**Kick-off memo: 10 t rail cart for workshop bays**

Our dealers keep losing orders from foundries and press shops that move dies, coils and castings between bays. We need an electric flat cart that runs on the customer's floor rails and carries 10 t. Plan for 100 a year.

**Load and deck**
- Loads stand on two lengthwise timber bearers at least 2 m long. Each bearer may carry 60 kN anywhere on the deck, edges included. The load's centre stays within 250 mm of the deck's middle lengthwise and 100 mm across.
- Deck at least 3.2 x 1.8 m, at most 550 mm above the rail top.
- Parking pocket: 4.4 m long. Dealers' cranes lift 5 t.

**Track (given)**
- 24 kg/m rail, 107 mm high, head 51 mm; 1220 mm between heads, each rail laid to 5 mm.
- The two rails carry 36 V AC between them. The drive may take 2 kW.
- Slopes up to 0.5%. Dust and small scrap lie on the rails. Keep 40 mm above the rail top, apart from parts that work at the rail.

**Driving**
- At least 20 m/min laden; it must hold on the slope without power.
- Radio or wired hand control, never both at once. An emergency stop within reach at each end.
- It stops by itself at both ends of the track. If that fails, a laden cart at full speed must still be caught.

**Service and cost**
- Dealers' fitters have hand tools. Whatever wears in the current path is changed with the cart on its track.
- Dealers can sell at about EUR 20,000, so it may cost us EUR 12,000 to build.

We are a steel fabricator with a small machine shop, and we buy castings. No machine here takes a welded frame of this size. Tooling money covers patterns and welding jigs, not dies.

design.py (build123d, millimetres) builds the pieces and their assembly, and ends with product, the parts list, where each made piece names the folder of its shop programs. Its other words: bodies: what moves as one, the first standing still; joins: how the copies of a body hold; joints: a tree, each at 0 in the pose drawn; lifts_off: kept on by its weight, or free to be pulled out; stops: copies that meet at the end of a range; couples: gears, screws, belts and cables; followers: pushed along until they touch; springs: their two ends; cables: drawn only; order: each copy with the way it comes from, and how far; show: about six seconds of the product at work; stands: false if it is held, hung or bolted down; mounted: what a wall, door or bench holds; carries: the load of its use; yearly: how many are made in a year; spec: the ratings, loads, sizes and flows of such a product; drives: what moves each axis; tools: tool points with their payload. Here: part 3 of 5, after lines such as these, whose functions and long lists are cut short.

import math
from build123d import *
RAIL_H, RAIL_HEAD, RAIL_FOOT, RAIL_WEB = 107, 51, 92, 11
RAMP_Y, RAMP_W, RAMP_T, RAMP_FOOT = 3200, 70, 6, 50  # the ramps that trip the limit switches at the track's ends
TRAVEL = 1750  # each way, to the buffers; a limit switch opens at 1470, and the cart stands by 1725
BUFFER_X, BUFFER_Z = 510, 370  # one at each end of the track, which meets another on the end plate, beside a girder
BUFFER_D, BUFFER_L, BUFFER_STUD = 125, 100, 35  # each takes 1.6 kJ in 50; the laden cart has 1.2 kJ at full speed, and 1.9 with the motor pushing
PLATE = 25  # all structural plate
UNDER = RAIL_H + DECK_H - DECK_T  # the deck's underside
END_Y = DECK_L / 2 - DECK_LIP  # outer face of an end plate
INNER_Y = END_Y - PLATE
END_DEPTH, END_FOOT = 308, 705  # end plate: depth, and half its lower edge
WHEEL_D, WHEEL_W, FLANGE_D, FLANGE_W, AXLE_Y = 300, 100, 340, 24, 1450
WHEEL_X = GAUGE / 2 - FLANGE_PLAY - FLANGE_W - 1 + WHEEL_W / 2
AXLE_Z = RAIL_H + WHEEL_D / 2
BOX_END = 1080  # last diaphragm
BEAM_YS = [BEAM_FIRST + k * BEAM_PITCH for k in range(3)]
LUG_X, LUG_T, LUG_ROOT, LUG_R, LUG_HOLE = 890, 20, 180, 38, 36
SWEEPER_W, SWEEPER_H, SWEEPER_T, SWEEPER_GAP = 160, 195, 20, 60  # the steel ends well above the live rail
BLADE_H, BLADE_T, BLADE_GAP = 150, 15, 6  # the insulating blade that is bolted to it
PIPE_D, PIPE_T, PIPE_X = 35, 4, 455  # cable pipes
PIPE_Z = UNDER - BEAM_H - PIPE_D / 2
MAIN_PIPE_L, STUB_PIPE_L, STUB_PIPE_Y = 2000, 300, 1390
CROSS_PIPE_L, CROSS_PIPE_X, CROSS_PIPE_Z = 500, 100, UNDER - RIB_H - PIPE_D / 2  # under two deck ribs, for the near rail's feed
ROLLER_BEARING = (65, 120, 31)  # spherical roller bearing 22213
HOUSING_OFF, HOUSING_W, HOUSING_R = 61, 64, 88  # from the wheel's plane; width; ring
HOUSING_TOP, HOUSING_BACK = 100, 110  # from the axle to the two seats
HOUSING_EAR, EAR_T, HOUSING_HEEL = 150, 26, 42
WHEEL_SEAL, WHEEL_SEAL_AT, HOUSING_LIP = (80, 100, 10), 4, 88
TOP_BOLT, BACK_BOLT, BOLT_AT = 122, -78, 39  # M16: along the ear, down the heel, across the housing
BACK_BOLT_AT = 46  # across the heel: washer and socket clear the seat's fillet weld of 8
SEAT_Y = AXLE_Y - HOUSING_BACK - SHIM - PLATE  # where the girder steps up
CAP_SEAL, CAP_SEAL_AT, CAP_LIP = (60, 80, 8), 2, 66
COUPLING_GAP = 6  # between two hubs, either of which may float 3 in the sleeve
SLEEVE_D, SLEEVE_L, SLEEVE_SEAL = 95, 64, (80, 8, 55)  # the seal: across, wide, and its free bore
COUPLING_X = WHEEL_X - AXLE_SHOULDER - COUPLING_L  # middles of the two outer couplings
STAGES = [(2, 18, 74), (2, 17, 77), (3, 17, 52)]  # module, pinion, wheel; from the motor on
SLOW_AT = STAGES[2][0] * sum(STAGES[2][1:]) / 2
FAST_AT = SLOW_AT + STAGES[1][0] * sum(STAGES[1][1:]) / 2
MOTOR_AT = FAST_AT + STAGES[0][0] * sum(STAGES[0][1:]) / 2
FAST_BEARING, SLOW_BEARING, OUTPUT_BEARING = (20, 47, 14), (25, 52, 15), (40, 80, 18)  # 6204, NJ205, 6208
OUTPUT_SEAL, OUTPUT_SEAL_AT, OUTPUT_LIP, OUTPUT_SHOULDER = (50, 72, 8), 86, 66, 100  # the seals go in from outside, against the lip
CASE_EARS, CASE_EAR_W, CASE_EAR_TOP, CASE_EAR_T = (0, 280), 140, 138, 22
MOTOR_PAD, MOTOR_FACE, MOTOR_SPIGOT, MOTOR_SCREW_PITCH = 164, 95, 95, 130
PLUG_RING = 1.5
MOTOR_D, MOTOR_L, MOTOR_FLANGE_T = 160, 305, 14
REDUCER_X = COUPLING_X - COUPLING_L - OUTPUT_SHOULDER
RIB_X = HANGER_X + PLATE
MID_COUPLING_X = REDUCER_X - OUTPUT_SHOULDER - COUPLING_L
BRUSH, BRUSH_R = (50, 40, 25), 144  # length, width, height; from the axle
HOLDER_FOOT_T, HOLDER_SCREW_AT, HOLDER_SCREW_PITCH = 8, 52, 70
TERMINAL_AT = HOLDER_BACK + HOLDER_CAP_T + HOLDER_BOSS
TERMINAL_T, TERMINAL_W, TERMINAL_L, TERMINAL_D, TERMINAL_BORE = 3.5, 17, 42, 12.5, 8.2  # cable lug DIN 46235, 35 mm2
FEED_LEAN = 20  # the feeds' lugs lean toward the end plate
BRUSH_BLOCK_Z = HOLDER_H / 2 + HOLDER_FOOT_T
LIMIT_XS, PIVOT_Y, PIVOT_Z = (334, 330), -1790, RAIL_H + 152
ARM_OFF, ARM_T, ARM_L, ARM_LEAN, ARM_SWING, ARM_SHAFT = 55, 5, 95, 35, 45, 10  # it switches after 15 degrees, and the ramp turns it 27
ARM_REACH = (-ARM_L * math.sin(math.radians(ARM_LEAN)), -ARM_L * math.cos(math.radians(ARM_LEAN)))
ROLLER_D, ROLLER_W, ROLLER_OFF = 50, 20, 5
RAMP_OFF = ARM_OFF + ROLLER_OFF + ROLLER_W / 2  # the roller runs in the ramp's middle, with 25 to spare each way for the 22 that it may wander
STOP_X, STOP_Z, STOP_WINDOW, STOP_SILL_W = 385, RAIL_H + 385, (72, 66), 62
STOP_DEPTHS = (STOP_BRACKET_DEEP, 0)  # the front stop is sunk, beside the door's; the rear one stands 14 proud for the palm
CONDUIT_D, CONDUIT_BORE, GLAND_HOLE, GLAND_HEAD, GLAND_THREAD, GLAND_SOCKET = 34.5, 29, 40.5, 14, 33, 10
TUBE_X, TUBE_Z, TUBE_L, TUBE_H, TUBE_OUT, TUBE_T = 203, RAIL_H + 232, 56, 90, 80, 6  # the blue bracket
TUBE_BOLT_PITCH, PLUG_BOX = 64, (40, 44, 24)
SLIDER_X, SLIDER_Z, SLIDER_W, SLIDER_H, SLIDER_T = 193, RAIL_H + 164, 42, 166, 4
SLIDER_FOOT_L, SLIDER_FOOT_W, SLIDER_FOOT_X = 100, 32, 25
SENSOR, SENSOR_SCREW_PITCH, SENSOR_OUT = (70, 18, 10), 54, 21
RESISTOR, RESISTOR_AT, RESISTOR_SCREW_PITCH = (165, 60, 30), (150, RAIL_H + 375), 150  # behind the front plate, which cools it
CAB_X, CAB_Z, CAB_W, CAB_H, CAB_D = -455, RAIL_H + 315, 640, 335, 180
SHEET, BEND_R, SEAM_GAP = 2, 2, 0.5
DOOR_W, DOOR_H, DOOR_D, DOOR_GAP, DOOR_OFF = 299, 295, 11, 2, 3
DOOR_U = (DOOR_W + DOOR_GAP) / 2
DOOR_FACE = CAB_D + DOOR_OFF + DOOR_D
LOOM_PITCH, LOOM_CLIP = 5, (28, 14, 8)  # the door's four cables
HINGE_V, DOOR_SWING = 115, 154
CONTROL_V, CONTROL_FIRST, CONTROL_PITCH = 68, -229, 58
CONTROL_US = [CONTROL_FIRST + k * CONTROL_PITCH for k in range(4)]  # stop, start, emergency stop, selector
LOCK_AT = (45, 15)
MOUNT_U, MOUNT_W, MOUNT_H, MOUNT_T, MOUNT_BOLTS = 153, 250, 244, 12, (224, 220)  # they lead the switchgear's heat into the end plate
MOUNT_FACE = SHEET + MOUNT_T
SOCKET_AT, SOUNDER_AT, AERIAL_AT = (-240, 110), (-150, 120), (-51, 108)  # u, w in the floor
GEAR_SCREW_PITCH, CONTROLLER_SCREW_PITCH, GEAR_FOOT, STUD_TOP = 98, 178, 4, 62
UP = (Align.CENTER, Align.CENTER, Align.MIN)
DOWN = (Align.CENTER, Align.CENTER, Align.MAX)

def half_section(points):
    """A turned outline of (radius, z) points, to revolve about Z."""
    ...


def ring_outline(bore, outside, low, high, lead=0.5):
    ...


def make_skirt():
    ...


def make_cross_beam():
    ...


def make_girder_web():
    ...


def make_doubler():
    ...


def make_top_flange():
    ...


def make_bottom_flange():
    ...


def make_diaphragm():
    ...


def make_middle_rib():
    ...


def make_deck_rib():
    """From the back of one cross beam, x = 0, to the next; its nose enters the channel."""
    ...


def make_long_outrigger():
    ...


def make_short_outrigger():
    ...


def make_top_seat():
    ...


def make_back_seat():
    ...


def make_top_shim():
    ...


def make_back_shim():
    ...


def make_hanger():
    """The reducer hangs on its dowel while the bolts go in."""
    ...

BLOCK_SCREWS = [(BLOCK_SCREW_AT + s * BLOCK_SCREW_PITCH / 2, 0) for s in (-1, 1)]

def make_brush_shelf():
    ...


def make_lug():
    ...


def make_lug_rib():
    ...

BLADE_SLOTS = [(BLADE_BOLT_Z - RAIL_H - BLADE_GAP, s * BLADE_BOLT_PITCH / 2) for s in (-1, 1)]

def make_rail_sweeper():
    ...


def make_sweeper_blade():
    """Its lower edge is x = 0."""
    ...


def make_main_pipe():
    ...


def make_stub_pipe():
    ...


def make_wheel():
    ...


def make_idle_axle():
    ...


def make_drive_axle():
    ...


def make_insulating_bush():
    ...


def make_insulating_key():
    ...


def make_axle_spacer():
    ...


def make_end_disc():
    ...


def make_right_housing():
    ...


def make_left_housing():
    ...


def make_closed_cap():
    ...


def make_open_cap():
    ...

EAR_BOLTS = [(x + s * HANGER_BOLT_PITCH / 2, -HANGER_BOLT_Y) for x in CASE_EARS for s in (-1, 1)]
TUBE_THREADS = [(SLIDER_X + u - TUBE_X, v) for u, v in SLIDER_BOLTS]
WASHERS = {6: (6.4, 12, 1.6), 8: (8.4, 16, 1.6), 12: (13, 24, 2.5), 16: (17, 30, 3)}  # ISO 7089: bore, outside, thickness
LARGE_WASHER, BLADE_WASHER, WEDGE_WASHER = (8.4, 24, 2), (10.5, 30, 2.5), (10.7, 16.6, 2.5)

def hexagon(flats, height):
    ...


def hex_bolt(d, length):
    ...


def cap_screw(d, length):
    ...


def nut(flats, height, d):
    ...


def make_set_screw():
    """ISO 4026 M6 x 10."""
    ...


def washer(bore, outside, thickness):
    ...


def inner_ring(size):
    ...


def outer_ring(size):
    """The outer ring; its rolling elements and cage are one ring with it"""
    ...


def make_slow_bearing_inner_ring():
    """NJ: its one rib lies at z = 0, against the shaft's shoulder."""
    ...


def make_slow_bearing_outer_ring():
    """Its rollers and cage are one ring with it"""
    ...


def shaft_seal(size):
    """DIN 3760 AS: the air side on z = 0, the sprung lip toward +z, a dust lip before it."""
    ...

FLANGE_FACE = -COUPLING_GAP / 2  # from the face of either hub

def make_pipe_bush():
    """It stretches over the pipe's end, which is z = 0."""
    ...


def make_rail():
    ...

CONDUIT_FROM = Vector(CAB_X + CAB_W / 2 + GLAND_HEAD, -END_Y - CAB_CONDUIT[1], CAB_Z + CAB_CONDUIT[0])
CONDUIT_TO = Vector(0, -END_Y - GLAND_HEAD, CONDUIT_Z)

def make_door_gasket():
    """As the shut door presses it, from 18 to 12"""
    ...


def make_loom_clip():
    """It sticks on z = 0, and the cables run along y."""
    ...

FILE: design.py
def make_plug_box():
    with BuildPart() as box:
        with BuildSketch():
            RectangleRounded(*PLUG_BOX[:2], 4)
        extrude(amount=PLUG_BOX[2])
        Cylinder(12 / 2, TUBE_T, align=DOWN)  # M12 x 1.5 cable outlet
    return box.part


EMERGENCY_STOP_D = 22  # threaded body in the hole
EMERGENCY_STOP_COLLAR = 29.5  # collar diameter
EMERGENCY_STOP_COLLAR_H = 11  # collar height
EMERGENCY_STOP_HEAD = 40  # mushroom head diameter
EMERGENCY_STOP_HEAD_H = 19  # head height
EMERGENCY_STOP_RISE = 39  # head's top above the panel, without a key
EMERGENCY_STOP_TRAVEL = 5  # travel to the latch
EMERGENCY_STOP_KEY_D = 0  # lock barrel in the head, 0 for twist release
EMERGENCY_STOP_PANEL = 2  # panel thickness that it is drawn for
EMERGENCY_STOP_MAX_PANEL = 5  # thickest panel
EMERGENCY_STOP_NUT = 29  # fixing ring diameter
EMERGENCY_STOP_NUT_H = 6  # fixing ring height
EMERGENCY_STOP_DEEP = 47  # depth behind the panel's front, without solder tabs
EMERGENCY_STOP_BLOCK_W = 10  # width of one contact block
EMERGENCY_STOP_BLOCK_L = 38  # length of the contact blocks
EMERGENCY_STOP_BLOCKS = 1  # contact blocks side by side
EMERGENCY_STOP_SCREW = 5.5  # head of a terminal screw, turned from behind (0: solder tabs)
EMERGENCY_STOP_TERM_W = 0  # solder tab's width (0: screw terminals)
EMERGENCY_STOP_TERM_T = 0  # solder tab's thickness
EMERGENCY_STOP_TERM_L = 0  # solder tab's length


def make_emergency_stop_body():
    with BuildPart() as body:
        Cylinder(EMERGENCY_STOP_COLLAR / 2, EMERGENCY_STOP_COLLAR_H, align=(Align.CENTER, Align.CENTER, Align.MIN))
        fillet(body.edges().group_by(Axis.Z)[-1], 1.2)
        Cylinder(EMERGENCY_STOP_D / 2, EMERGENCY_STOP_MAX_PANEL + EMERGENCY_STOP_NUT_H + 2, rotation=(180, 0, 0),
            align=(Align.CENTER, Align.CENTER, Align.MIN))
        with Locations((0, 0, EMERGENCY_STOP_COLLAR_H)):
            Cylinder(0.41 * EMERGENCY_STOP_D + 0.15, 2 * EMERGENCY_STOP_TRAVEL + 2, mode=Mode.SUBTRACT)  # the head's stem slides here
    return body.part


def make_emergency_stop_head():
    with BuildPart() as head:
        with Locations((0, 0, EMERGENCY_STOP_RISE - EMERGENCY_STOP_HEAD_H / 2)):
            Cylinder(EMERGENCY_STOP_HEAD / 2, EMERGENCY_STOP_HEAD_H)
        fillet(head.edges().group_by(Axis.Z)[-1], 0.5 * EMERGENCY_STOP_HEAD_H)
        fillet(head.edges().group_by(Axis.Z)[0], 1.5)
        with Locations((0, 0, EMERGENCY_STOP_COLLAR_H - 0.8)):
            Cylinder(0.41 * EMERGENCY_STOP_D, EMERGENCY_STOP_RISE - EMERGENCY_STOP_COLLAR_H - 2, align=(Align.CENTER, Align.CENTER, Align.MIN))
        if EMERGENCY_STOP_KEY_D:
            with Locations((0, 0, EMERGENCY_STOP_RISE - 1)):
                Cylinder(EMERGENCY_STOP_KEY_D / 2, 5, align=(Align.CENTER, Align.CENTER, Align.MIN))
            with Locations((0, 0, EMERGENCY_STOP_RISE + 4)):
                Box(2, 0.55 * EMERGENCY_STOP_KEY_D, 6, mode=Mode.SUBTRACT)  # keyway
        else:
            with BuildSketch(Plane.XY.offset(EMERGENCY_STOP_RISE)):  # arrows that show the way to turn
                for a in (0, 120, 240):
                    SlotArc(CenterArc((0, 0), 0.19 * EMERGENCY_STOP_HEAD, a, 60), 0.035 * EMERGENCY_STOP_HEAD)
                    with Locations(Location((0.19 * EMERGENCY_STOP_HEAD * math.cos(math.radians(a)),
                        0.19 * EMERGENCY_STOP_HEAD * math.sin(math.radians(a)), 0), (0, 0, a + 30))):
                        RegularPolygon(0.07 * EMERGENCY_STOP_HEAD, 3)
            extrude(amount=-0.7, mode=Mode.SUBTRACT)
    return head.part


def make_emergency_stop_nut():
    with BuildPart() as nut:
        with Locations((0, 0, -EMERGENCY_STOP_PANEL - EMERGENCY_STOP_NUT_H / 2)):
            Cylinder(EMERGENCY_STOP_NUT / 2, EMERGENCY_STOP_NUT_H)
            with PolarLocations(EMERGENCY_STOP_NUT / 2, 12):
                Cylinder(0.05 * EMERGENCY_STOP_NUT, EMERGENCY_STOP_NUT_H, mode=Mode.SUBTRACT)
            Cylinder(EMERGENCY_STOP_D / 2, EMERGENCY_STOP_NUT_H, mode=Mode.SUBTRACT)
    return nut.part


def make_emergency_stop_contacts():
    top = -EMERGENCY_STOP_MAX_PANEL - EMERGENCY_STOP_NUT_H - 2
    with BuildPart() as contacts:
        with Locations((0, 0, top - 3)):
            Box(EMERGENCY_STOP_COLLAR, EMERGENCY_STOP_COLLAR, 6)  # coupling on the body's end
        fillet(contacts.edges().filter_by(Axis.Z), 2)
        with Locations((0, 0, (top - 6 - EMERGENCY_STOP_DEEP) / 2)):
            with GridLocations(EMERGENCY_STOP_BLOCK_W, 0, EMERGENCY_STOP_BLOCKS, 1):
                Box(EMERGENCY_STOP_BLOCK_W - 0.3, EMERGENCY_STOP_BLOCK_L, EMERGENCY_STOP_DEEP + top - 6)
        if EMERGENCY_STOP_SCREW:
            with GridLocations(EMERGENCY_STOP_BLOCK_W, EMERGENCY_STOP_BLOCK_L, EMERGENCY_STOP_BLOCKS, 2):
                with Locations((0, 0, 8 - EMERGENCY_STOP_DEEP)):
                    Box(4.5, 12, 4.5, mode=Mode.SUBTRACT)  # the wire goes in at the block's end
            with GridLocations(EMERGENCY_STOP_BLOCK_W, EMERGENCY_STOP_BLOCK_L - 10, EMERGENCY_STOP_BLOCKS, 2):
                with Locations((0, 0, -EMERGENCY_STOP_DEEP)):
                    Cylinder(EMERGENCY_STOP_SCREW / 2 + 0.5, 6, mode=Mode.SUBTRACT)
                with Locations((0, 0, 2.2 - EMERGENCY_STOP_DEEP)):
                    Cylinder(EMERGENCY_STOP_SCREW / 2, 2.4)  # terminal screw, sunk
                with Locations((0, 0, 1 - EMERGENCY_STOP_DEEP)):
                    Box(EMERGENCY_STOP_SCREW, 1, 1.6, mode=Mode.SUBTRACT)
        else:
            with Locations((0, 0, -EMERGENCY_STOP_DEEP - EMERGENCY_STOP_TERM_L / 2)):
                with GridLocations(EMERGENCY_STOP_BLOCK_W, EMERGENCY_STOP_BLOCK_L - 1.6 * EMERGENCY_STOP_TERM_W, EMERGENCY_STOP_BLOCKS, 2):
                    Box(EMERGENCY_STOP_TERM_W, EMERGENCY_STOP_TERM_T, EMERGENCY_STOP_TERM_L)
    return contacts.part


INDUSTRIAL_PUSH_BUTTON_BEZEL = 29.5  # bezel diameter
INDUSTRIAL_PUSH_BUTTON_BEZEL_H = 11  # bezel height
INDUSTRIAL_PUSH_BUTTON_THREAD = 22  # barrel thread, major diameter
INDUSTRIAL_PUSH_BUTTON_BUTTON = 22.5  # button diameter
INDUSTRIAL_PUSH_BUTTON_RAISE = 0  # button's top above the bezel
INDUSTRIAL_PUSH_BUTTON_TRAVEL = 4  # button travel
INDUSTRIAL_PUSH_BUTTON_PANEL = 2  # panel thickness for which the nut is drawn
INDUSTRIAL_PUSH_BUTTON_BLOCKS = [-10, 10]  # x of each contact block's middle
INDUSTRIAL_PUSH_BUTTON_BLOCK_L = 40  # contact block length, along y
INDUSTRIAL_PUSH_BUTTON_DEPTH = 52  # depth behind the panel's front


def make_industrial_push_button_barrel():
    with BuildPart() as barrel:
        with Locations((0, 0, INDUSTRIAL_PUSH_BUTTON_BEZEL_H / 2)):
            Cylinder(INDUSTRIAL_PUSH_BUTTON_BEZEL / 2, INDUSTRIAL_PUSH_BUTTON_BEZEL_H)
        chamfer(barrel.edges().sort_by(Axis.Z)[-1], 2.2)
        with Locations((0, 0, -9)):
            Cylinder(INDUSTRIAL_PUSH_BUTTON_THREAD / 2, 18)
        with Locations((0, 0, 1)):
            Cylinder(INDUSTRIAL_PUSH_BUTTON_BUTTON / 2 + 0.15, 20, align=(Align.CENTER, Align.CENTER, Align.MIN), mode=Mode.SUBTRACT)
        with Locations((0, INDUSTRIAL_PUSH_BUTTON_THREAD / 2, -0.8)):
            Box(3, 2.4, 1.6)  # key for the notch in the panel
    return barrel.part


def make_industrial_push_button_button():
    with BuildPart() as button:
        with Locations((0, 0, 1.2 + INDUSTRIAL_PUSH_BUTTON_TRAVEL)):
            Cylinder(INDUSTRIAL_PUSH_BUTTON_BUTTON / 2, INDUSTRIAL_PUSH_BUTTON_BEZEL_H + INDUSTRIAL_PUSH_BUTTON_RAISE - 1.2 - INDUSTRIAL_PUSH_BUTTON_TRAVEL, align=(Align.CENTER, Align.CENTER, Align.MIN))
        fillet(button.edges().sort_by(Axis.Z)[-1], 0.8)
    return button.part


def make_industrial_push_button_nut():
    with BuildPart() as nut:
        with BuildSketch(Plane.XY.offset(-INDUSTRIAL_PUSH_BUTTON_PANEL)):
            Circle(14)
            with PolarLocations(14, 12):
                Circle(1, mode=Mode.SUBTRACT)  # grips for the ring spanner
            Circle(INDUSTRIAL_PUSH_BUTTON_THREAD / 2 + 0.05, mode=Mode.SUBTRACT)
        extrude(amount=-5)
    return nut.part


def make_industrial_push_button_blocks():
    with BuildPart() as blocks:
        with BuildSketch(Plane.XY.offset(-14)):
            RectangleRounded(30, INDUSTRIAL_PUSH_BUTTON_BLOCK_L, 2)  # collar that clips on the barrel
        extrude(amount=-10)
        with Locations((0, 0, -14)):
            Cylinder(INDUSTRIAL_PUSH_BUTTON_THREAD / 2 + 0.05, 8, mode=Mode.SUBTRACT)
        with Locations(*[(x, 0, -12 - INDUSTRIAL_PUSH_BUTTON_DEPTH / 2) for x in INDUSTRIAL_PUSH_BUTTON_BLOCKS]):
            Box(9.6, INDUSTRIAL_PUSH_BUTTON_BLOCK_L - 2, INDUSTRIAL_PUSH_BUTTON_DEPTH - 24)
        with Locations(*[(x, s * (INDUSTRIAL_PUSH_BUTTON_BLOCK_L / 2 - 6), -INDUSTRIAL_PUSH_BUTTON_DEPTH) for x in INDUSTRIAL_PUSH_BUTTON_BLOCKS
            for s in (-1, 1)]):
            Cylinder(3.3, 8, mode=Mode.SUBTRACT)  # terminal screws
        with Locations(*[(x, s * (INDUSTRIAL_PUSH_BUTTON_BLOCK_L / 2 - 6), -INDUSTRIAL_PUSH_BUTTON_DEPTH + 3) for x in INDUSTRIAL_PUSH_BUTTON_BLOCKS
            for s in (-1, 1)]):
            Cylinder(2.8, 2.4)
            Box(6, 0.8, 1.2, align=(Align.CENTER, Align.CENTER, Align.MAX), mode=Mode.SUBTRACT)
    return blocks.part


SELECTOR_SWITCH_REACH = 14  # handle's length from the axis to its pointer end
SELECTOR_SWITCH_BEZEL = 30  # bezel diameter
SELECTOR_SWITCH_RIM = 9  # bezel height above the panel
SELECTOR_SWITCH_FACE = 23  # diameter of the turning part in the bezel
SELECTOR_SWITCH_TALL = 25  # highest point above the panel
SELECTOR_SWITCH_DRAWN = 45
SELECTOR_SWITCH_PANEL = 2  # panel thickness that the nut is drawn for
SELECTOR_SWITCH_BLOCKS = 2  # contact blocks: one in the middle, or two left and right of it
SELECTOR_SWITCH_DEPTH = 45  # depth behind the panel's front, without wires

def make_selector_switch_head():
    with BuildPart() as head:
        with Locations((0, 0, SELECTOR_SWITCH_RIM / 2)):
            Cylinder(SELECTOR_SWITCH_BEZEL / 2, SELECTOR_SWITCH_RIM)
        chamfer(head.edges().group_by(Axis.Z)[-1], 1.5)
        with Locations((0, 0, -8)):
            Cylinder(11, 16)  # M22 barrel through the panel
        with Locations((0, 11.5, -0.4 * SELECTOR_SWITCH_PANEL)):
            Box(3, 2.4, 0.8 * SELECTOR_SWITCH_PANEL)  # lug that sits in the hole's notch
        with Locations((0, 0, SELECTOR_SWITCH_RIM / 2 + 1)):
            Cylinder(SELECTOR_SWITCH_FACE / 2 + 0.15, SELECTOR_SWITCH_RIM - 2, mode=Mode.SUBTRACT)  # pocket for the turning part
        with Locations((0, 0, -9)):
            Cylinder(8, 14, mode=Mode.SUBTRACT)
    return head.part


def make_selector_switch_nut():
    with BuildPart() as nut:
        with Locations((0, 0, -SELECTOR_SWITCH_PANEL - 2.5)):
            Cylinder(14.3, 5)
            Cylinder(11, 5, mode=Mode.SUBTRACT)
            with PolarLocations(14.6, 12):
                Cylinder(1.2, 5, mode=Mode.SUBTRACT)  # grips for the ring spanner
    return nut.part


def make_selector_switch_handle():
    with BuildPart() as handle:
        with Locations((0, 0, SELECTOR_SWITCH_RIM / 2 + 1.25)):
            Cylinder(SELECTOR_SWITCH_FACE / 2, SELECTOR_SWITCH_RIM - 1.5)
        with BuildSketch(Plane.XY.offset(SELECTOR_SWITCH_RIM + 0.3)):
            with Locations((0, (SELECTOR_SWITCH_REACH - 13) / 2)):
                RectangleRounded(8, SELECTOR_SWITCH_REACH + 13, 3.5)
        extrude(amount=SELECTOR_SWITCH_TALL - SELECTOR_SWITCH_RIM - 0.3, taper=3)
        fillet(handle.edges().group_by(Axis.Z)[-1], 0.8)
        with Locations((0, SELECTOR_SWITCH_REACH / 2 + 1, SELECTOR_SWITCH_TALL)):
            Box(1.6, SELECTOR_SWITCH_REACH - 5, 1, mode=Mode.SUBTRACT)  # white pointer line
    return handle.part.rotate(Axis.Z, SELECTOR_SWITCH_DRAWN)


def make_selector_switch_contacts():
    deep = SELECTOR_SWITCH_DEPTH - 20
    with BuildPart() as block:
        with Locations((0, 0, -16)):
            Box(30, 34, 8)  # carrier, clamped on the barrel
        with Locations((0, 0, -14)):
            Cylinder(11.05, 4, mode=Mode.SUBTRACT)
        with Locations((0, 0, -20 - deep / 2)):
            with GridLocations(20, 1, SELECTOR_SWITCH_BLOCKS, 1):  # three places, 10 apart; of two blocks the middle stays free
                Box(9.8, 40, deep)
        with Locations((0, 0, -SELECTOR_SWITCH_DEPTH)):
            with GridLocations(20, 30, SELECTOR_SWITCH_BLOCKS, 2):
                Cylinder(3.3, 8, mode=Mode.SUBTRACT)
        with Locations((0, 0, -SELECTOR_SWITCH_DEPTH + 3)):
            with GridLocations(20, 30, SELECTOR_SWITCH_BLOCKS, 2):
                Cylinder(2.9, 2)  # terminal screws
                with Locations((0, 0, -1)):
                    Box(5, 0.8, 1.2, mode=Mode.SUBTRACT)
        with Locations((0, 0, -SELECTOR_SWITCH_DEPTH + 8)):
            with GridLocations(20, 40, SELECTOR_SWITCH_BLOCKS, 2):
                Box(5, 8, 4, mode=Mode.SUBTRACT)  # wire entries
    return block.part


CAM_LOCK_D = 19  # barrel's thread
CAM_LOCK_FLAT = 16  # barrel across its two flats
CAM_LOCK_L = 16  # barrel length under the head
CAM_LOCK_HEAD = 23  # head diameter
CAM_LOCK_HEADH = 2.5  # head height
CAM_LOCK_PLUG = 13  # plug diameter
CAM_LOCK_AF = 22  # nut across flats
CAM_LOCK_NUT = 3  # nut thickness
CAM_LOCK_DOOR = 2  # door thickness that the nut is drawn for
CAM_LOCK_CAM = 35  # cam length from the plug's axis
CAM_LOCK_CAMW = 16  # cam width
CAM_LOCK_CAMT = 2  # cam thickness
CAM_LOCK_OFFSET = 0  # cam's tip stands back from its root by; turned over, it stands forward
CAM_LOCK_SCREW = 8  # cam screw's head, across flats
CAM_LOCK_KEYW = 7.5  # key blade width
CAM_LOCK_KEYL = 16  # key blade length in the plug
KEY_EYE_AT, KEY_EYE_D = CAM_LOCK_HEADH + 20.5, 5  # the eye in a key's bow


def make_cam_lock_barrel():
    with BuildPart() as barrel:
        Cylinder(CAM_LOCK_D / 2, CAM_LOCK_L, align=(Align.CENTER, Align.CENTER, Align.MAX))
        Box(CAM_LOCK_D, CAM_LOCK_FLAT, 2 * CAM_LOCK_L, mode=Mode.INTERSECT)
        Cylinder(CAM_LOCK_HEAD / 2, CAM_LOCK_HEADH, align=(Align.CENTER, Align.CENTER, Align.MIN))
        chamfer(barrel.edges().group_by(Axis.Z)[-1], 0.4 * CAM_LOCK_HEADH)
        Cylinder(CAM_LOCK_PLUG / 2 + 0.05, 3 * CAM_LOCK_L, mode=Mode.SUBTRACT)
    return barrel.part


def make_cam_lock_plug():
    root = -CAM_LOCK_L - 0.2  # the cam's near side
    with BuildPart() as plug:
        with Locations((0, 0, CAM_LOCK_HEADH)):
            Cylinder(CAM_LOCK_PLUG / 2, CAM_LOCK_HEADH + CAM_LOCK_L + 0.2, align=(Align.CENTER, Align.CENTER, Align.MAX))
            Box(2.3, CAM_LOCK_KEYW + 0.3, 2 * CAM_LOCK_KEYL + 1, mode=Mode.SUBTRACT)  # keyway
        with BuildSketch(Plane.XY.offset(root - CAM_LOCK_CAMT)):
            Circle(CAM_LOCK_CAMW / 2)
            Rectangle(CAM_LOCK_CAMW / 2 + 4, CAM_LOCK_CAMW, align=(Align.MIN, Align.CENTER))
        extrude(amount=CAM_LOCK_CAMT)
        with Locations((CAM_LOCK_CAMW / 2 + 2, 0, root)):  # the step of an offset cam
            Box(CAM_LOCK_CAMT, CAM_LOCK_CAMW, CAM_LOCK_OFFSET + CAM_LOCK_CAMT, align=(Align.MIN, Align.CENTER, Align.MAX))
        with Locations((CAM_LOCK_CAMW / 2 + 2, 0, root - CAM_LOCK_OFFSET)):
            Box(CAM_LOCK_CAM - CAM_LOCK_CAMW / 2 - 2, CAM_LOCK_CAMW, CAM_LOCK_CAMT, align=(Align.MIN, Align.CENTER, Align.MAX))
        fillet(plug.edges().filter_by(Axis.Z).group_by(Axis.X)[-1], 3)
        with BuildSketch(Plane.XY.offset(root - 5.5)):
            RegularPolygon(CAM_LOCK_SCREW / 2, 6, major_radius=False)
        extrude(amount=5.5 - CAM_LOCK_CAMT)  # the cam's screw
    return plug.part


def make_cam_lock_nut():
    with BuildPart() as nut:
        with BuildSketch(Plane.XY.offset(-CAM_LOCK_DOOR - CAM_LOCK_NUT)):
            RegularPolygon(CAM_LOCK_AF / 2, 6, major_radius=False)
            Circle(CAM_LOCK_D / 2 + 0.05, mode=Mode.SUBTRACT)
        extrude(amount=CAM_LOCK_NUT)
    return nut.part


def make_cam_lock_key():
    with BuildPart() as key:
        with BuildSketch(Plane.YZ):
            with Locations((0, CAM_LOCK_HEADH - CAM_LOCK_KEYL)):
                Rectangle(CAM_LOCK_KEYW, CAM_LOCK_KEYL + 8, align=(Align.CENTER, Align.MIN))
            with Locations((0, CAM_LOCK_HEADH + 14)):
                Ellipse(11, 12)
            with Locations((0, CAM_LOCK_HEADH + 0.3)):
                Rectangle(CAM_LOCK_KEYW + 4, 6, align=(Align.CENTER, Align.MIN))
            with Locations((0, KEY_EYE_AT)):
                Circle(KEY_EYE_D / 2, mode=Mode.SUBTRACT)
            with Locations(*[(CAM_LOCK_KEYW / 2 + 0.4, CAM_LOCK_HEADH - z) for z in (4, 6.5, 9, 11.5)]):  # cuts for the wafers
                RegularPolygon(1.5, 4, mode=Mode.SUBTRACT)
        extrude(amount=1, both=True)
    return key.part


KEY_RING_D, KEY_RING_WIRE, KEY_RING_T = 16, 1.4, 2  # outside; the wire across the ring; both its turns


def make_key_ring():
    """The split ring's two turns are one here"""
    with BuildPart() as ring:
        revolve(half_section(ring_outline(KEY_RING_D - 2 * KEY_RING_WIRE, KEY_RING_D, -KEY_RING_T / 2, KEY_RING_T / 2, 0.3)))
    return ring.part


WELD_ON_HINGE_L = 40  # length
WELD_ON_HINGE_D = 10  # barrel diameter
WELD_ON_HINGE_PIN = 5.5  # pin diameter
WELD_ON_HINGE_LIFT = 14  # height that the door lifts to come off
WELD_ON_HINGE_RING = 1  # thickness of the brass ring between the halves
WELD_ON_HINGE_NIPPLE = 0  # 1 if the upper half has a grease nipple M6, else 0


def weld_on_hinge_helper(side):
    """Half a barrel with its rounded end; side -1 is the lower half."""
    long = (WELD_ON_HINGE_L - WELD_ON_HINGE_RING) / 2
    with BuildPart() as half:
        with Locations(Location((0, side * (WELD_ON_HINGE_L - long) / 2, WELD_ON_HINGE_D / 2), (90, 0, 0))):
            Cylinder(WELD_ON_HINGE_D / 2, long)
        fillet(half.edges().filter_by(GeomType.CIRCLE).sort_by(lambda e: side * e.center().Y)[-1], WELD_ON_HINGE_D * 0.36)
    return half.part


def make_weld_on_hinge_lower_half():
    with BuildPart() as half:
        add(weld_on_hinge_helper(-1))
        with Locations(Location((0, (WELD_ON_HINGE_LIFT - WELD_ON_HINGE_RING) / 2, WELD_ON_HINGE_D / 2), (90, 0, 0))):
            Cylinder(WELD_ON_HINGE_PIN / 2, WELD_ON_HINGE_LIFT + WELD_ON_HINGE_RING)
        chamfer(half.edges().filter_by(GeomType.CIRCLE).sort_by(Axis.Y)[-1], WELD_ON_HINGE_PIN * 0.15)
    return half.part


def make_weld_on_hinge_upper_half():
    with BuildPart() as half:
        add(weld_on_hinge_helper(1))
        with Locations(Location((0, WELD_ON_HINGE_LIFT / 2, WELD_ON_HINGE_D / 2), (90, 0, 0))):
            Cylinder(WELD_ON_HINGE_PIN / 2 + 0.1, WELD_ON_HINGE_LIFT + 2, mode=Mode.SUBTRACT)
        if WELD_ON_HINGE_NIPPLE:
            with Locations((0, WELD_ON_HINGE_L / 4, WELD_ON_HINGE_D - 0.5)):
                Cylinder(3.8, 3.5, align=(Align.CENTER, Align.CENTER, Align.MIN))
                Cylinder(2.2, 8, align=(Align.CENTER, Align.CENTER, Align.MIN))
                with Locations((0, 0, 7)):
                    Cylinder(3.2, 2.5, align=(Align.CENTER, Align.CENTER, Align.MIN))
                Cylinder(1, 20, mode=Mode.SUBTRACT)  # the grease's way to the pin
    return half.part


def make_weld_on_hinge_ring():
    with BuildPart() as ring:
        with Locations(Location((0, 0, WELD_ON_HINGE_D / 2), (90, 0, 0))):
            Cylinder(WELD_ON_HINGE_D / 2, WELD_ON_HINGE_RING - 0.04)
            Cylinder(WELD_ON_HINGE_PIN / 2 + 0.1, WELD_ON_HINGE_RING, mode=Mode.SUBTRACT)
    return ring.part


SPRING_BRAKE_OD = 128  # coil body's diameter
SPRING_BRAKE_L = 57.4  # length from the mounting face
SPRING_BRAKE_PCD = 112  # circle of the three mounting screws
SPRING_BRAKE_HOLE = 6.4  # hole for a mounting screw
SPRING_BRAKE_SLEEVE = 10  # diameter of the spacer sleeves round the screws
SPRING_BRAKE_FLANGE = 9  # thickness of the steel flange on z = 0; 0 if the disc rubs on the machine's own face
SPRING_BRAKE_DISC = 9  # friction disc's thickness
SPRING_BRAKE_PLATE = 7  # armature plate's thickness
SPRING_BRAKE_GAP = 0.2  # air gap when braked
SPRING_BRAKE_BORE = 20  # hub's bore, H7
SPRING_BRAKE_KEY = 6  # keyway's width
SPRING_BRAKE_KH = 2.8  # keyway's depth in the hub
SPRING_BRAKE_HUB = 34  # hub's outer diameter
SPRING_BRAKE_HL = 20  # hub's length
SPRING_BRAKE_WIRE = 1.8  # lead's outer diameter


def spring_brake_helper(d, low, high):
    """Upright round bars where the three screws pass."""
    with BuildPart() as bars:
        with Locations(*[(SPRING_BRAKE_PCD / 2 * math.cos(math.radians(a)), SPRING_BRAKE_PCD / 2 * math.sin(math.radians(a)), (low + high) / 2)
            for a in (90, 210, 330)]):
            Cylinder(d / 2, high - low)
    return bars.part


def make_spring_brake_body():
    low = SPRING_BRAKE_FLANGE + SPRING_BRAKE_DISC + SPRING_BRAKE_PLATE + SPRING_BRAKE_GAP
    with BuildPart() as body:
        with Locations((0, 0, (low + SPRING_BRAKE_L) / 2)):
            Cylinder(SPRING_BRAKE_OD / 2, SPRING_BRAKE_L - low)
        chamfer(body.edges().group_by(Axis.Z)[-1], 0.01 * SPRING_BRAKE_OD)
        with Locations((0, 0, SPRING_BRAKE_L)):
            Cylinder(SPRING_BRAKE_PCD * 0.36, 1.6, mode=Mode.SUBTRACT)  # shallow recess on the back
        add(spring_brake_helper(SPRING_BRAKE_SLEEVE, 0, low + 1))
        if SPRING_BRAKE_FLANGE:
            with Locations((0, 0, SPRING_BRAKE_FLANGE / 2)):
                Cylinder(SPRING_BRAKE_OD / 2, SPRING_BRAKE_FLANGE)
        with Locations((0, 0, SPRING_BRAKE_L / 2)):
            Cylinder(SPRING_BRAKE_HUB / 2 + 0.5, SPRING_BRAKE_L, mode=Mode.SUBTRACT)
        add(spring_brake_helper(SPRING_BRAKE_HOLE, 0, SPRING_BRAKE_L), mode=Mode.SUBTRACT)
        with Locations((0, -SPRING_BRAKE_OD / 2, low + 0.3 * (SPRING_BRAKE_L - low))):
            Box(2 * SPRING_BRAKE_WIRE + 1, 6, SPRING_BRAKE_WIRE + 1, mode=Mode.SUBTRACT)  # where the leads come out
    return body.part


def make_spring_brake_plate():
    low = SPRING_BRAKE_FLANGE + SPRING_BRAKE_DISC
    with BuildPart() as plate:
        with Locations((0, 0, low + SPRING_BRAKE_PLATE / 2)):
            Cylinder(SPRING_BRAKE_OD / 2 - 0.5, SPRING_BRAKE_PLATE)
            Cylinder(SPRING_BRAKE_HUB / 2 + 0.5, SPRING_BRAKE_PLATE, mode=Mode.SUBTRACT)
        add(spring_brake_helper(SPRING_BRAKE_SLEEVE + 0.4, low, low + SPRING_BRAKE_PLATE), mode=Mode.SUBTRACT)  # it slides on the sleeves
    return plate.part


def make_spring_brake_rotor():
    with BuildPart() as rotor:
        with Locations((0, 0, SPRING_BRAKE_FLANGE + SPRING_BRAKE_DISC / 2)):
            Cylinder((SPRING_BRAKE_PCD - SPRING_BRAKE_SLEEVE) / 2 - 1, SPRING_BRAKE_DISC)
        with Locations((0, 0, SPRING_BRAKE_FLANGE + SPRING_BRAKE_HL / 2)):
            Cylinder(SPRING_BRAKE_HUB / 2, SPRING_BRAKE_HL)
            Cylinder(SPRING_BRAKE_BORE / 2, SPRING_BRAKE_HL, mode=Mode.SUBTRACT)
            Box(SPRING_BRAKE_KEY, SPRING_BRAKE_BORE / 2 + SPRING_BRAKE_KH, SPRING_BRAKE_HL, align=(Align.CENTER, Align.MIN, Align.CENTER),
                mode=Mode.SUBTRACT)
    return rotor.part


CIRCULAR_GX_RING = 6  # pins on the circle
CIRCULAR_GX_MID = 1  # pins in the middle, 0 or 1
CIRCULAR_GX_PC = 7.6  # pins' circle
CIRCULAR_GX_PIND = 1  # pin diameter
CIRCULAR_GX_THREAD = 16  # thread, pitch 1 mm
CIRCULAR_GX_FRONT = 11.5  # from the panel's back to the front end
CIRCULAR_GX_FLANGE = 19  # flange diameter
CIRCULAR_GX_FT = 2.5  # flange thickness
CIRCULAR_GX_REAR = 16  # diameter behind the flange
CIRCULAR_GX_BACK = 7.5  # from the panel's back to the insert's end
CIRCULAR_GX_CUP = 4.5  # length of the solder cups
CIRCULAR_GX_L = 23.5  # length overall
CIRCULAR_GX_INSIDE = 13.2  # bore for the plug
CIRCULAR_GX_NUT = 18  # nut across flats
CIRCULAR_GX_NUTT = 2  # nut thickness


def make_circular_gx_shell():
    with BuildPart() as shell:
        with BuildSketch(Plane.XY.offset(-CIRCULAR_GX_BACK)):
            Circle(CIRCULAR_GX_REAR / 2)
        extrude(amount=CIRCULAR_GX_BACK)
        with BuildSketch(Plane.XY.offset(-CIRCULAR_GX_FT)):
            Circle(CIRCULAR_GX_FLANGE / 2)
        extrude(amount=CIRCULAR_GX_FT)
        with BuildSketch():
            Circle(CIRCULAR_GX_THREAD / 2)
        extrude(amount=CIRCULAR_GX_FRONT)
        chamfer(shell.faces().sort_by(Axis.Z)[-1].edges(), 0.4)
        Cylinder(CIRCULAR_GX_INSIDE / 2, 3 * CIRCULAR_GX_L, mode=Mode.SUBTRACT)
        with Locations((0, CIRCULAR_GX_INSIDE / 2, 0)):  # the slot for the plug's key
            Box(2.2, 1.2, CIRCULAR_GX_FRONT + 1, align=(Align.CENTER, Align.CENTER, Align.MIN), mode=Mode.SUBTRACT)
    return shell.part


def make_circular_gx_insert():
    with BuildPart() as insert:
        with Locations((0, 0, -CIRCULAR_GX_BACK)):
            Cylinder(CIRCULAR_GX_INSIDE / 2 + 0.02, CIRCULAR_GX_BACK + 1, align=(Align.CENTER, Align.CENTER, Align.MIN))
        with PolarLocations(CIRCULAR_GX_PC / 2, CIRCULAR_GX_RING, start_angle=90 + 180 / CIRCULAR_GX_RING):
            Cylinder(CIRCULAR_GX_PIND / 2 - 0.01, 3 * CIRCULAR_GX_L, mode=Mode.SUBTRACT)
        if CIRCULAR_GX_MID:
            Cylinder(CIRCULAR_GX_PIND / 2 - 0.01, 3 * CIRCULAR_GX_L, mode=Mode.SUBTRACT)
    return insert.part


def make_circular_gx_pins():
    with BuildPart() as pins:
        with BuildSketch(Plane.XY.offset(-CIRCULAR_GX_BACK - CIRCULAR_GX_CUP)) as ends:
            with PolarLocations(CIRCULAR_GX_PC / 2, CIRCULAR_GX_RING, start_angle=90 + 180 / CIRCULAR_GX_RING):
                Circle(CIRCULAR_GX_PIND / 2)
            if CIRCULAR_GX_MID:
                Circle(CIRCULAR_GX_PIND / 2)
        extrude(amount=CIRCULAR_GX_L - 2)
        chamfer(pins.faces().group_by(Axis.Z)[-1].edges(), 0.2 * CIRCULAR_GX_PIND)
        with BuildSketch(Plane.XY.offset(-CIRCULAR_GX_BACK - CIRCULAR_GX_CUP)):  # hollow ends for the solder
            with PolarLocations(CIRCULAR_GX_PC / 2, CIRCULAR_GX_RING, start_angle=90 + 180 / CIRCULAR_GX_RING):
                Circle(0.32 * CIRCULAR_GX_PIND)
            if CIRCULAR_GX_MID:
                Circle(0.32 * CIRCULAR_GX_PIND)
        extrude(amount=CIRCULAR_GX_CUP - 0.5, mode=Mode.SUBTRACT)
    return pins.part


def make_circular_gx_nut():
    with BuildPart() as nut:
        with BuildSketch(Plane.XY.offset(2)):
            RegularPolygon(CIRCULAR_GX_NUT / 2, 6, major_radius=False)
            Circle(CIRCULAR_GX_THREAD / 2 + 0.04, mode=Mode.SUBTRACT)
        extrude(amount=CIRCULAR_GX_NUTT)
    return nut.part


BRIDGE_PLUG_D, BRIDGE_PLUG_L, BRIDGE_PLUG_THREAD = 19, 20, 5


def make_bridging_plug():
    """It closes the stop chain while no pendant is plugged in. The socket's mouth is z = 0; ring and body are one piece"""
    r, thread_r, nose = BRIDGE_PLUG_D / 2, CIRCULAR_GX_THREAD / 2, CIRCULAR_GX_INSIDE / 2 - 0.15
    end, deep = BRIDGE_PLUG_L - BRIDGE_PLUG_THREAD, 1.5 - CIRCULAR_GX_FRONT
    with BuildPart() as plug:
        revolve(half_section([(0, deep), (nose, deep), (nose, 0), (thread_r, 0), (thread_r, -BRIDGE_PLUG_THREAD), (r, -BRIDGE_PLUG_THREAD),
            (r, 4), (r - 1, 4), (r - 1, end - 2), (r - 3, end), (0, end)]))
        with BuildSketch():
            with PolarLocations(CIRCULAR_GX_PC / 2, CIRCULAR_GX_RING, start_angle=90 + 180 / CIRCULAR_GX_RING):
                Circle(CIRCULAR_GX_PIND / 2)
            Circle(CIRCULAR_GX_PIND / 2)
        extrude(amount=deep, mode=Mode.SUBTRACT)
    return plug.part


NIPPLE_D, NIPPLE_DEEP, NIPPLE_HEAD = 6, 5.5, 6.5  # DIN 71412, M6: thread, its length, the bead that the gun grips


def grease_nipple(flats, body, angle, bend, out):
    """The head leaves the thread's axis at the height "bend", and leans toward +x."""
    lean = math.radians(angle)
    along = (math.sin(lean), 0, math.cos(lean))
    with BuildPart() as nipple:
        Cylinder(NIPPLE_D / 2, NIPPLE_DEEP, align=DOWN)
        chamfer(nipple.edges().group_by(Axis.Z)[0], 0.6)
        with BuildSketch():
            RegularPolygon(flats / 2, 6, major_radius=False, rotation=30)
        extrude(amount=body)
        with BuildSketch(Plane(origin=(0, 0, bend), x_dir=(along[2], 0, -along[0]), z_dir=(0, -1, 0))):
            Polygon((0, 0), (3, 0), (3, out), (2.45, out + 1.4), (2.45, out + 2.8), (NIPPLE_HEAD / 2, out + 3.8), (NIPPLE_HEAD / 2, out + 4.9),
                (1.6, out + 7.5), (0, out + 7.5), align=None)
        revolve(axis=Axis((0, 0, bend), along))
        with Locations(Plane(origin=(0, 0, bend), x_dir=(along[2], 0, -along[0]), z_dir=along).offset(out + 7.5)):
            Cylinder(1, 1, mode=Mode.SUBTRACT)
            with Locations((0, 0, -0.9)):
                Sphere(0.9)  # the ball that closes it
        with Locations((0, 0, -NIPPLE_DEEP)):
            Cylinder(1.25, NIPPLE_DEEP + bend, align=UP, mode=Mode.SUBTRACT)
    return nipple.part


def make_grease_nipple():
    return grease_nipple(7, 3, 0, 3, 0)


def make_angled_nipple():
    """On the open caps, where the gun has to pass the coupling."""
    return grease_nipple(9, 8, 45, 4.5, 5)


SCREW_PLUG_D = 16  # thread's major diameter
SCREW_PLUG_PITCH = 1.5  # thread pitch
SCREW_PLUG_L = 12  # length under the collar
SCREW_PLUG_COLLAR = 21  # collar diameter
SCREW_PLUG_C = 3  # collar thickness
SCREW_PLUG_S = 8  # hexagon across flats, socket or head
SCREW_PLUG_SOCKET = 7.5  # socket depth, 0 with a hexagon head
SCREW_PLUG_HEAD = 0  # hexagon head's height above the collar, 0 with a socket


def make_screw_plug_plug():
    with BuildPart() as plug:
        Cylinder(SCREW_PLUG_D / 2, SCREW_PLUG_L, align=(Align.CENTER, Align.CENTER, Align.MAX))
        chamfer(plug.edges().group_by(Axis.Z)[0], 0.7 * SCREW_PLUG_PITCH)
        with BuildSketch():  # the undercut where the thread runs out
            Circle(SCREW_PLUG_D / 2 + 1)
            Circle(SCREW_PLUG_D / 2 - 0.8 * SCREW_PLUG_PITCH, mode=Mode.SUBTRACT)
        extrude(amount=-1.5 * SCREW_PLUG_PITCH, mode=Mode.SUBTRACT)
        Cylinder(SCREW_PLUG_COLLAR / 2, SCREW_PLUG_C, align=(Align.CENTER, Align.CENTER, Align.MIN))
        chamfer(plug.edges().group_by(Axis.Z)[-1], 0.5)
        if SCREW_PLUG_HEAD:
            with BuildPart(mode=Mode.PRIVATE) as head:
                with BuildSketch(Plane.XY.offset(SCREW_PLUG_C)):
                    RegularPolygon(SCREW_PLUG_S / 2, 6, major_radius=False)
                extrude(amount=SCREW_PLUG_HEAD)
                with Locations((0, 0, SCREW_PLUG_C)):  # the corners are turned off at 30 degrees
                    Cone(SCREW_PLUG_S * 0.475 + 1.732 * SCREW_PLUG_HEAD, SCREW_PLUG_S * 0.475, SCREW_PLUG_HEAD,
                        align=(Align.CENTER, Align.CENTER, Align.MIN), mode=Mode.INTERSECT)
            add(head.part)
        if SCREW_PLUG_SOCKET:
            with BuildSketch(Plane.XY.offset(SCREW_PLUG_C)):
                RegularPolygon(SCREW_PLUG_S / 2, 6, major_radius=False)
            extrude(amount=-SCREW_PLUG_SOCKET, mode=Mode.SUBTRACT)
    return plug.part


def make_breather_plug():
    with BuildPart() as plug:
        Cylinder(SCREW_PLUG_D / 2, SCREW_PLUG_L, align=DOWN)
        chamfer(plug.edges().group_by(Axis.Z)[0], 0.7 * SCREW_PLUG_PITCH)
        add(hexagon(21, 7))
        Cylinder(8, 18, align=UP)
        with Locations((0, 0, 12)):
            Cylinder(2, 12 + SCREW_PLUG_L, align=DOWN, mode=Mode.SUBTRACT)
            Cylinder(1, SCREW_PLUG_D, rotation=(90, 0, 0), mode=Mode.SUBTRACT)  # vents, behind the valve
    return plug.part


HEXAGON_STANDOFF_MALE_M = 3  # both threads, major diameter
HEXAGON_STANDOFF_MALE_PITCH = 0.5  # thread pitch
HEXAGON_STANDOFF_MALE_L = 10  # length of the hexagon, the height that it gives
HEXAGON_STANDOFF_MALE_STUD = 6  # stud length
HEXAGON_STANDOFF_MALE_AF = 5.5  # width across flats
HEXAGON_STANDOFF_MALE_DEPTH = 6  # female thread depth


def make_hexagon_standoff_male_standoff():
    up, down = (Align.CENTER, Align.CENTER, Align.MIN), (Align.CENTER, Align.CENTER, Align.MAX)
    with BuildPart() as standoff:
        Cylinder(0.59 * HEXAGON_STANDOFF_MALE_AF, HEXAGON_STANDOFF_MALE_L, align=up)
        chamfer(standoff.edges().filter_by(GeomType.CIRCLE), 0.08 * HEXAGON_STANDOFF_MALE_AF)  # turned ends, which cut the hexagon's corners
        with BuildSketch():
            RegularPolygon(HEXAGON_STANDOFF_MALE_AF / 2, 6, major_radius=False, rotation=30)
        extrude(amount=HEXAGON_STANDOFF_MALE_L, mode=Mode.INTERSECT)
        with Locations((0, 0, HEXAGON_STANDOFF_MALE_L)):
            Cylinder(HEXAGON_STANDOFF_MALE_M / 2, HEXAGON_STANDOFF_MALE_DEPTH, align=down, mode=Mode.SUBTRACT)  # female thread, at its major diameter
        Cylinder(HEXAGON_STANDOFF_MALE_M / 2 - 0.65 * HEXAGON_STANDOFF_MALE_PITCH, 1.5 * HEXAGON_STANDOFF_MALE_PITCH, align=down)  # undercut
        with Locations((0, 0, -1.5 * HEXAGON_STANDOFF_MALE_PITCH)):
            Cylinder(HEXAGON_STANDOFF_MALE_M / 2, HEXAGON_STANDOFF_MALE_STUD - 1.5 * HEXAGON_STANDOFF_MALE_PITCH, align=down)  # stud
        chamfer(standoff.edges().group_by(Axis.Z)[0], 0.6 * HEXAGON_STANDOFF_MALE_PITCH)
    return standoff.part


# Places

X, Y, Z = Vector(1, 0, 0), Vector(0, 1, 0), Vector(0, 0, 1)


def place(at, x_dir, z_dir):
    return Plane(at, x_dir=x_dir, z_dir=z_dir).location


def upright(x, y, along, z=UNDER):
    """An upright plate whose own x points along the way given."""
    return place((x, y, z), along, along.cross(Z))


def over(z):
    """Turned over about x, at that height."""
    return Location((0, 0, z), (180, 0, 0))


def keyed(d, at, depth):
    """A key on the floor of its keyway."""
    return place((d / 2 - depth, 0, at), Z, X)


def cab(u, v, w):
    return Vector(CAB_X + u, -END_Y - w, CAB_Z + v)


def facing(u, v, w):
    return place(cab(u, v, w), X, -Y)


def feed_y(z):
    """Where a feed that rises from its brush reaches that height."""
    return -AXLE_Y - BRUSH_R - (z - AXLE_Z) * math.tan(math.radians(FEED_LEAN))


SIDES = (1, -1)
CORNERS = [(1, -1), (-1, -1), (1, 1), (-1, 1)]  # the driven wheels, at the cabinet's end, come first
WHEELS = [place((sx * WHEEL_X, sy * AXLE_Y, AXLE_Z), Y, sx * X) for sx, sy in CORNERS]
SEATS = [(sx * WHEEL_X, sy, sx * side) for sx, sy in CORNERS for side in SIDES]  # each wheel's outer housing, then its inner one
HOUSINGS = [place((x + out * HOUSING_OFF, sy * AXLE_Y, AXLE_Z), out * Y, out * X) for x, sy, out in SEATS]
HANDS = [out * sy for _, sy, out in SEATS]
CAPS = [at * Pos(0, 0, HOUSING_W) for at in HOUSINGS]
OPEN, CLOSED = [1, 3], [0, 2, 4, 5, 6, 7]
TOP_BOLTS = [at * Location((hand * TOP_BOLT, HOUSING_TOP - EAR_T, BOLT_AT), (90, 0, 0)) for at, hand in zip(HOUSINGS, HANDS)]
BACK_BOLTS = [at * Location((-hand * (AXLE_Y - SEAT_Y), BACK_BOLT, BACK_BOLT_AT), (0, -90 * hand, 0)) for at, hand in zip(HOUSINGS, HANDS)]
REDUCER = place((REDUCER_X, -AXLE_Y, AXLE_Z), Y, X)
CASE = REDUCER * over(0)
HANGER_BOLTS = [CASE * Pos(x, y, CASE_EAR_T) for x, y in EAR_BOLTS]
SEAT_BOLTS = TOP_BOLTS + BACK_BOLTS
SLOW, FAST = REDUCER * Pos(SLOW_AT, 0), REDUCER * Pos(FAST_AT, 0)
MOTOR = REDUCER * Pos(MOTOR_AT, 0, -MOTOR_FACE)
ROTOR = MOTOR * Rot(0, 0, 180 / STAGES[0][1])  # a gap of the pinion faces the first gear
BRAKE = MOTOR * over(-MOTOR_L)
FLOATING = place(((MID_COUPLING_X - COUPLING_X) / 2, -AXLE_Y, AXLE_Z), Y, X)
COUPLINGS = [place((x, -AXLE_Y, AXLE_Z), Y, X) for x in (COUPLING_X, MID_COUPLING_X, -COUPLING_X)]
COUPLING_HUBS = [at * turn * Pos(0, 0, COUPLING_GAP / 2) for at in COUPLINGS for turn in (Location(), over(0))]
NEAR_HUBS, FLEX_HUBS, RIGID_HUBS = COUPLING_HUBS[:2], COUPLING_HUBS[2::3], COUPLING_HUBS[3:5]
HUB_SEAL = Pos(0, 0, FLANGE_FACE + SLEEVE_L / 2 - SLEEVE_SEAL[1])
BRUSHES = [place((sx * (WHEEL_X - WHEEL_W / 2), sy * (AXLE_Y + BRUSH_R), AXLE_Z), -sx * X, Z) for sx, sy in CORNERS]
BRUSH_BLOCKS = [place((at * Pos(HOLDER_SCREW_AT, 0, BRUSH_BLOCK_Z)).position, sy * Y, -Z) for at, (_, sy) in zip(BRUSHES, CORNERS)]
INSULATOR_SCREWS = [at * Pos(x, y) for at in BRUSH_BLOCKS for x, y in BLOCK_SCREWS]
TERMINALS = [at * place((TERMINAL_AT, 0, 0), Z, X) for at in BRUSHES]
LINK_LUGS = [at * over(TERMINAL_T) for at in TERMINALS]  # they point up; on the front brushes the feeds' lugs lie back to back with them
FEED_LUGS = [at * Pos(0, 0, TERMINAL_T) * Rot(0, 0, -FEED_LEAN * sx) for at, sx in zip(TERMINALS, SIDES)]
TERMINAL_NUTS = [at * Pos(0, 0, lugs * TERMINAL_T) for at, lugs in zip(TERMINALS, (2, 2, 1, 1))]
ENDS = [Location(), Rot(0, 0, 180)]
LIMITS = [end * Pos(x, PIVOT_Y, PIVOT_Z) for end, x in zip(ENDS, LIMIT_XS)]
ARMS = [at * place((ARM_OFF, 0, 0), Y, X) for at in LIMITS]
ROLLERS = [at * Pos(*ARM_REACH, ROLLER_OFF) for at in ARMS]
RAMPS = [end * place((x + RAMP_OFF, -RAMP_Y, 0), -Y, Z) for end, x in zip(ENDS, LIMIT_XS)]
STANDS = [end * place((BUFFER_X, -END_Y - TRAVEL - 2 * BUFFER_L, 0), -Y, Z) for end in ENDS]
STOP_BRACKETS = [end * place((STOP_X, deep + SHEET - INNER_Y, STOP_Z), X, -Y) for end, deep in zip(ENDS, STOP_DEPTHS)]
STOPS = [*[at * Pos(0, 0, SHEET) for at in STOP_BRACKETS], facing(CONTROL_US[2], CONTROL_V, DOOR_FACE)]
RESISTOR_PLACE = place((RESISTOR_AT[0], -INNER_Y, RESISTOR_AT[1]), X, Y)
BUTTONS = [facing(u, CONTROL_V, DOOR_FACE) for u in CONTROL_US[:2]]
SELECTOR = facing(CONTROL_US[3], CONTROL_V, DOOR_FACE)
LOCK = facing(*LOCK_AT, DOOR_FACE) * Rot(0, 0, 180)
KEY_HANG = Pos(0, (KEY_EYE_D + KEY_RING_D) / 2 - KEY_RING_WIRE - 0.2)  # from an eye to the middle of the ring that hangs in it
KEY_RING = LOCK * Pos(0, 0, KEY_EYE_AT) * KEY_HANG
HINGE_U = DOOR_U + DOOR_W / 2 + WELD_ON_HINGE_D / 2
HINGES = [facing(s * HINGE_U, v, CAB_D) for s in (-1, 1) for v in (-HINGE_V, HINGE_V)]
POWER, CONTROL = facing(MOUNT_U, 0, MOUNT_FACE), facing(-MOUNT_U, 0, MOUNT_FACE)
SOCKET = place(cab(SOCKET_AT[0], SHEET - CAB_H / 2, SOCKET_AT[1]), X, -Z)
SOUNDER = place(cab(SOUNDER_AT[0], -CAB_H / 2, SOUNDER_AT[1]), X, -Z)
AERIAL = place(cab(AERIAL_AT[0], -CAB_H / 2, AERIAL_AT[1]), X, -Z)
LOOM_W, LOOM_U = MOUNT_FACE + STUD_TOP + 25, -262  # the first of the door's cables, on the wall and on the door
LOOM_CLIPS = [place(cab(SHEET - CAB_W / 2, 20, LOOM_W + 1.5 * LOOM_PITCH), Y, X), place(cab(LOOM_U + 1.5 * LOOM_PITCH, -15, DOOR_FACE - SHEET), X, Y)]
FITTINGS = [(place(CONDUIT_FROM - GLAND_HEAD * X, Y, X), SHEET), (place(CONDUIT_TO + GLAND_HEAD * Y, X, -Y), PLATE)]
TUBE = place((TUBE_X, -END_Y - TUBE_OUT / 2, TUBE_Z), X, -Y)
TUBE_BOLTS = [TUBE * Pos(0, s * TUBE_BOLT_PITCH / 2) * over(-TUBE_OUT / 2 - PLATE) for s in SIDES]
SLIDER = place((SLIDER_X, -END_Y - TUBE_OUT, SLIDER_Z), X, -Y)
SLIDER_SCREWS = [TUBE * Pos(x, y, TUBE_OUT / 2 + SLIDER_T) for x, y in TUBE_THREADS]
SWITCH = SLIDER * Location((SLIDER_FOOT_X, 0, SENSOR_OUT), (90, 0, 0))
LUGS = [(x, sy) for sy in (-1, 1) for x in (-LUG_X, 0, LUG_X)]
SWEEPER_XS = [s * (END_FOOT - SWEEPER_W / 2) for s in SIDES]
BLADES = [end * place((x, INNER_Y, RAIL_H + BLADE_GAP), Z, Y) for end in ENDS for x in SWEEPER_XS]  # the rear pair comes first
BLADE_BOLTS = [at * Pos(x, y, BLADE_T) for at in BLADES for x, y in BLADE_SLOTS]
MAIN_PIPES = [place((s * PIPE_X, 0, PIPE_Z), X, Y) for s in SIDES]
STUB_PIPES = [place((s * PIPE_X, sy * STUB_PIPE_Y, PIPE_Z), X, Y) for s, sy in ((1, -1), (0, -1), (-1, -1), (-1, 1), (1, 1))]
CROSS_PIPE = place((CROSS_PIPE_X, feed_y(CROSS_PIPE_Z), CROSS_PIPE_Z), Z, X)
PIPES = [*[(at, MAIN_PIPE_L) for at in MAIN_PIPES], *[(at, STUB_PIPE_L) for at in STUB_PIPES], (CROSS_PIPE, CROSS_PIPE_L)]
RIB_XS = (-RIB_X, 0, RIB_X)
DIAPHRAGM_YS = [s * y for s in SIDES for y in (*BEAM_YS[:2], BOX_END)]

if __name__ == "__main__":
    web, doubler, top_flange, bottom_flange, diaphragm = make_girder_web(), make_doubler(), make_top_flange(), make_bottom_flange(), make_diaphragm()

    skirt, beam, middle_rib, deck_rib, long_outrigger, short_outrigger = make_skirt(), make_cross_beam(), make_middle_rib(), make_deck_rib(), make_long_outrigger(), make_short_outrigger()
    top_seat, back_seat, hanger, brush_shelf, lug, lug_rib = make_top_seat(), make_back_seat(), make_hanger(), make_brush_shelf(), make_lug(), make_lug_rib()
    sweeper, main_pipe, stub_pipe, pipe_bush, rail = make_rail_sweeper(), make_main_pipe(), make_stub_pipe(), make_pipe_bush(), make_rail()
    wheel, drive_axle, idle_axle, bush, wheel_key, spacer, disc = make_wheel(), make_drive_axle(), make_idle_axle(), make_insulating_bush(), make_insulating_key(), make_axle_spacer(), make_end_disc()
    right_housing, left_housing, closed_cap, open_cap, nipple = make_right_housing(), make_left_housing(), make_closed_cap(), make_open_cap(), make_grease_nipple()
    rings = {size: (inner_ring(size), outer_ring(size)) for size in (ROLLER_BEARING, OUTPUT_BEARING, FAST_BEARING)}
    rings[SLOW_BEARING] = (make_slow_bearing_inner_ring(), make_slow_bearing_outer_ring())
    wheel_seal, cap_seal, output_seal = shaft_seal(WHEEL_SEAL), shaft_seal(CAP_SEAL), shaft_seal(OUTPUT_SEAL)
    m16x55, m12x50, m10x30, m8x35, m6x35, m6x12 = (hex_bolt(*size) for size in ((16, 55), (12, 50), (10, 30), (8, 35), (6, 35), (6, 12)))
    case_screw, motor_screw, brake_screw, block_screw, holder_screw = (cap_screw(*size) for size in ((10, 90), (10, 30), (6, 70), (8, 40), (6, 20)))
    bracket_screw, rectifier_screw, gear_screw, rail_screw = (cap_screw(*size) for size in ((6, 12), (6, 16), (4, 10), (4, 8)))
    switch_screw, board_screw, set_screw, m8_nut, gland_nut = cap_screw(4, 16), cap_screw(3, 6), make_set_screw(), nut(13, 6.8, 8), nut(48, 6, 40)
    m16_washer, m12_washer, m8_washer, m6_washer = (washer(*WASHERS[d]) for d in (16, 12, 8, 6))
    large_washer, wedge_washer, plug_ring = washer(*LARGE_WASHER), washer(*WEDGE_WASHER), washer(16.2, 20, PLUG_RING)
    blade, blade_washer, m10x35 = make_sweeper_blade(), washer(*BLADE_WASHER), hex_bolt(10, 35)
    top_shim, back_shim, gasket, loom_clip = make_top_shim(), make_back_shim(), make_door_gasket(), make_loom_clip()
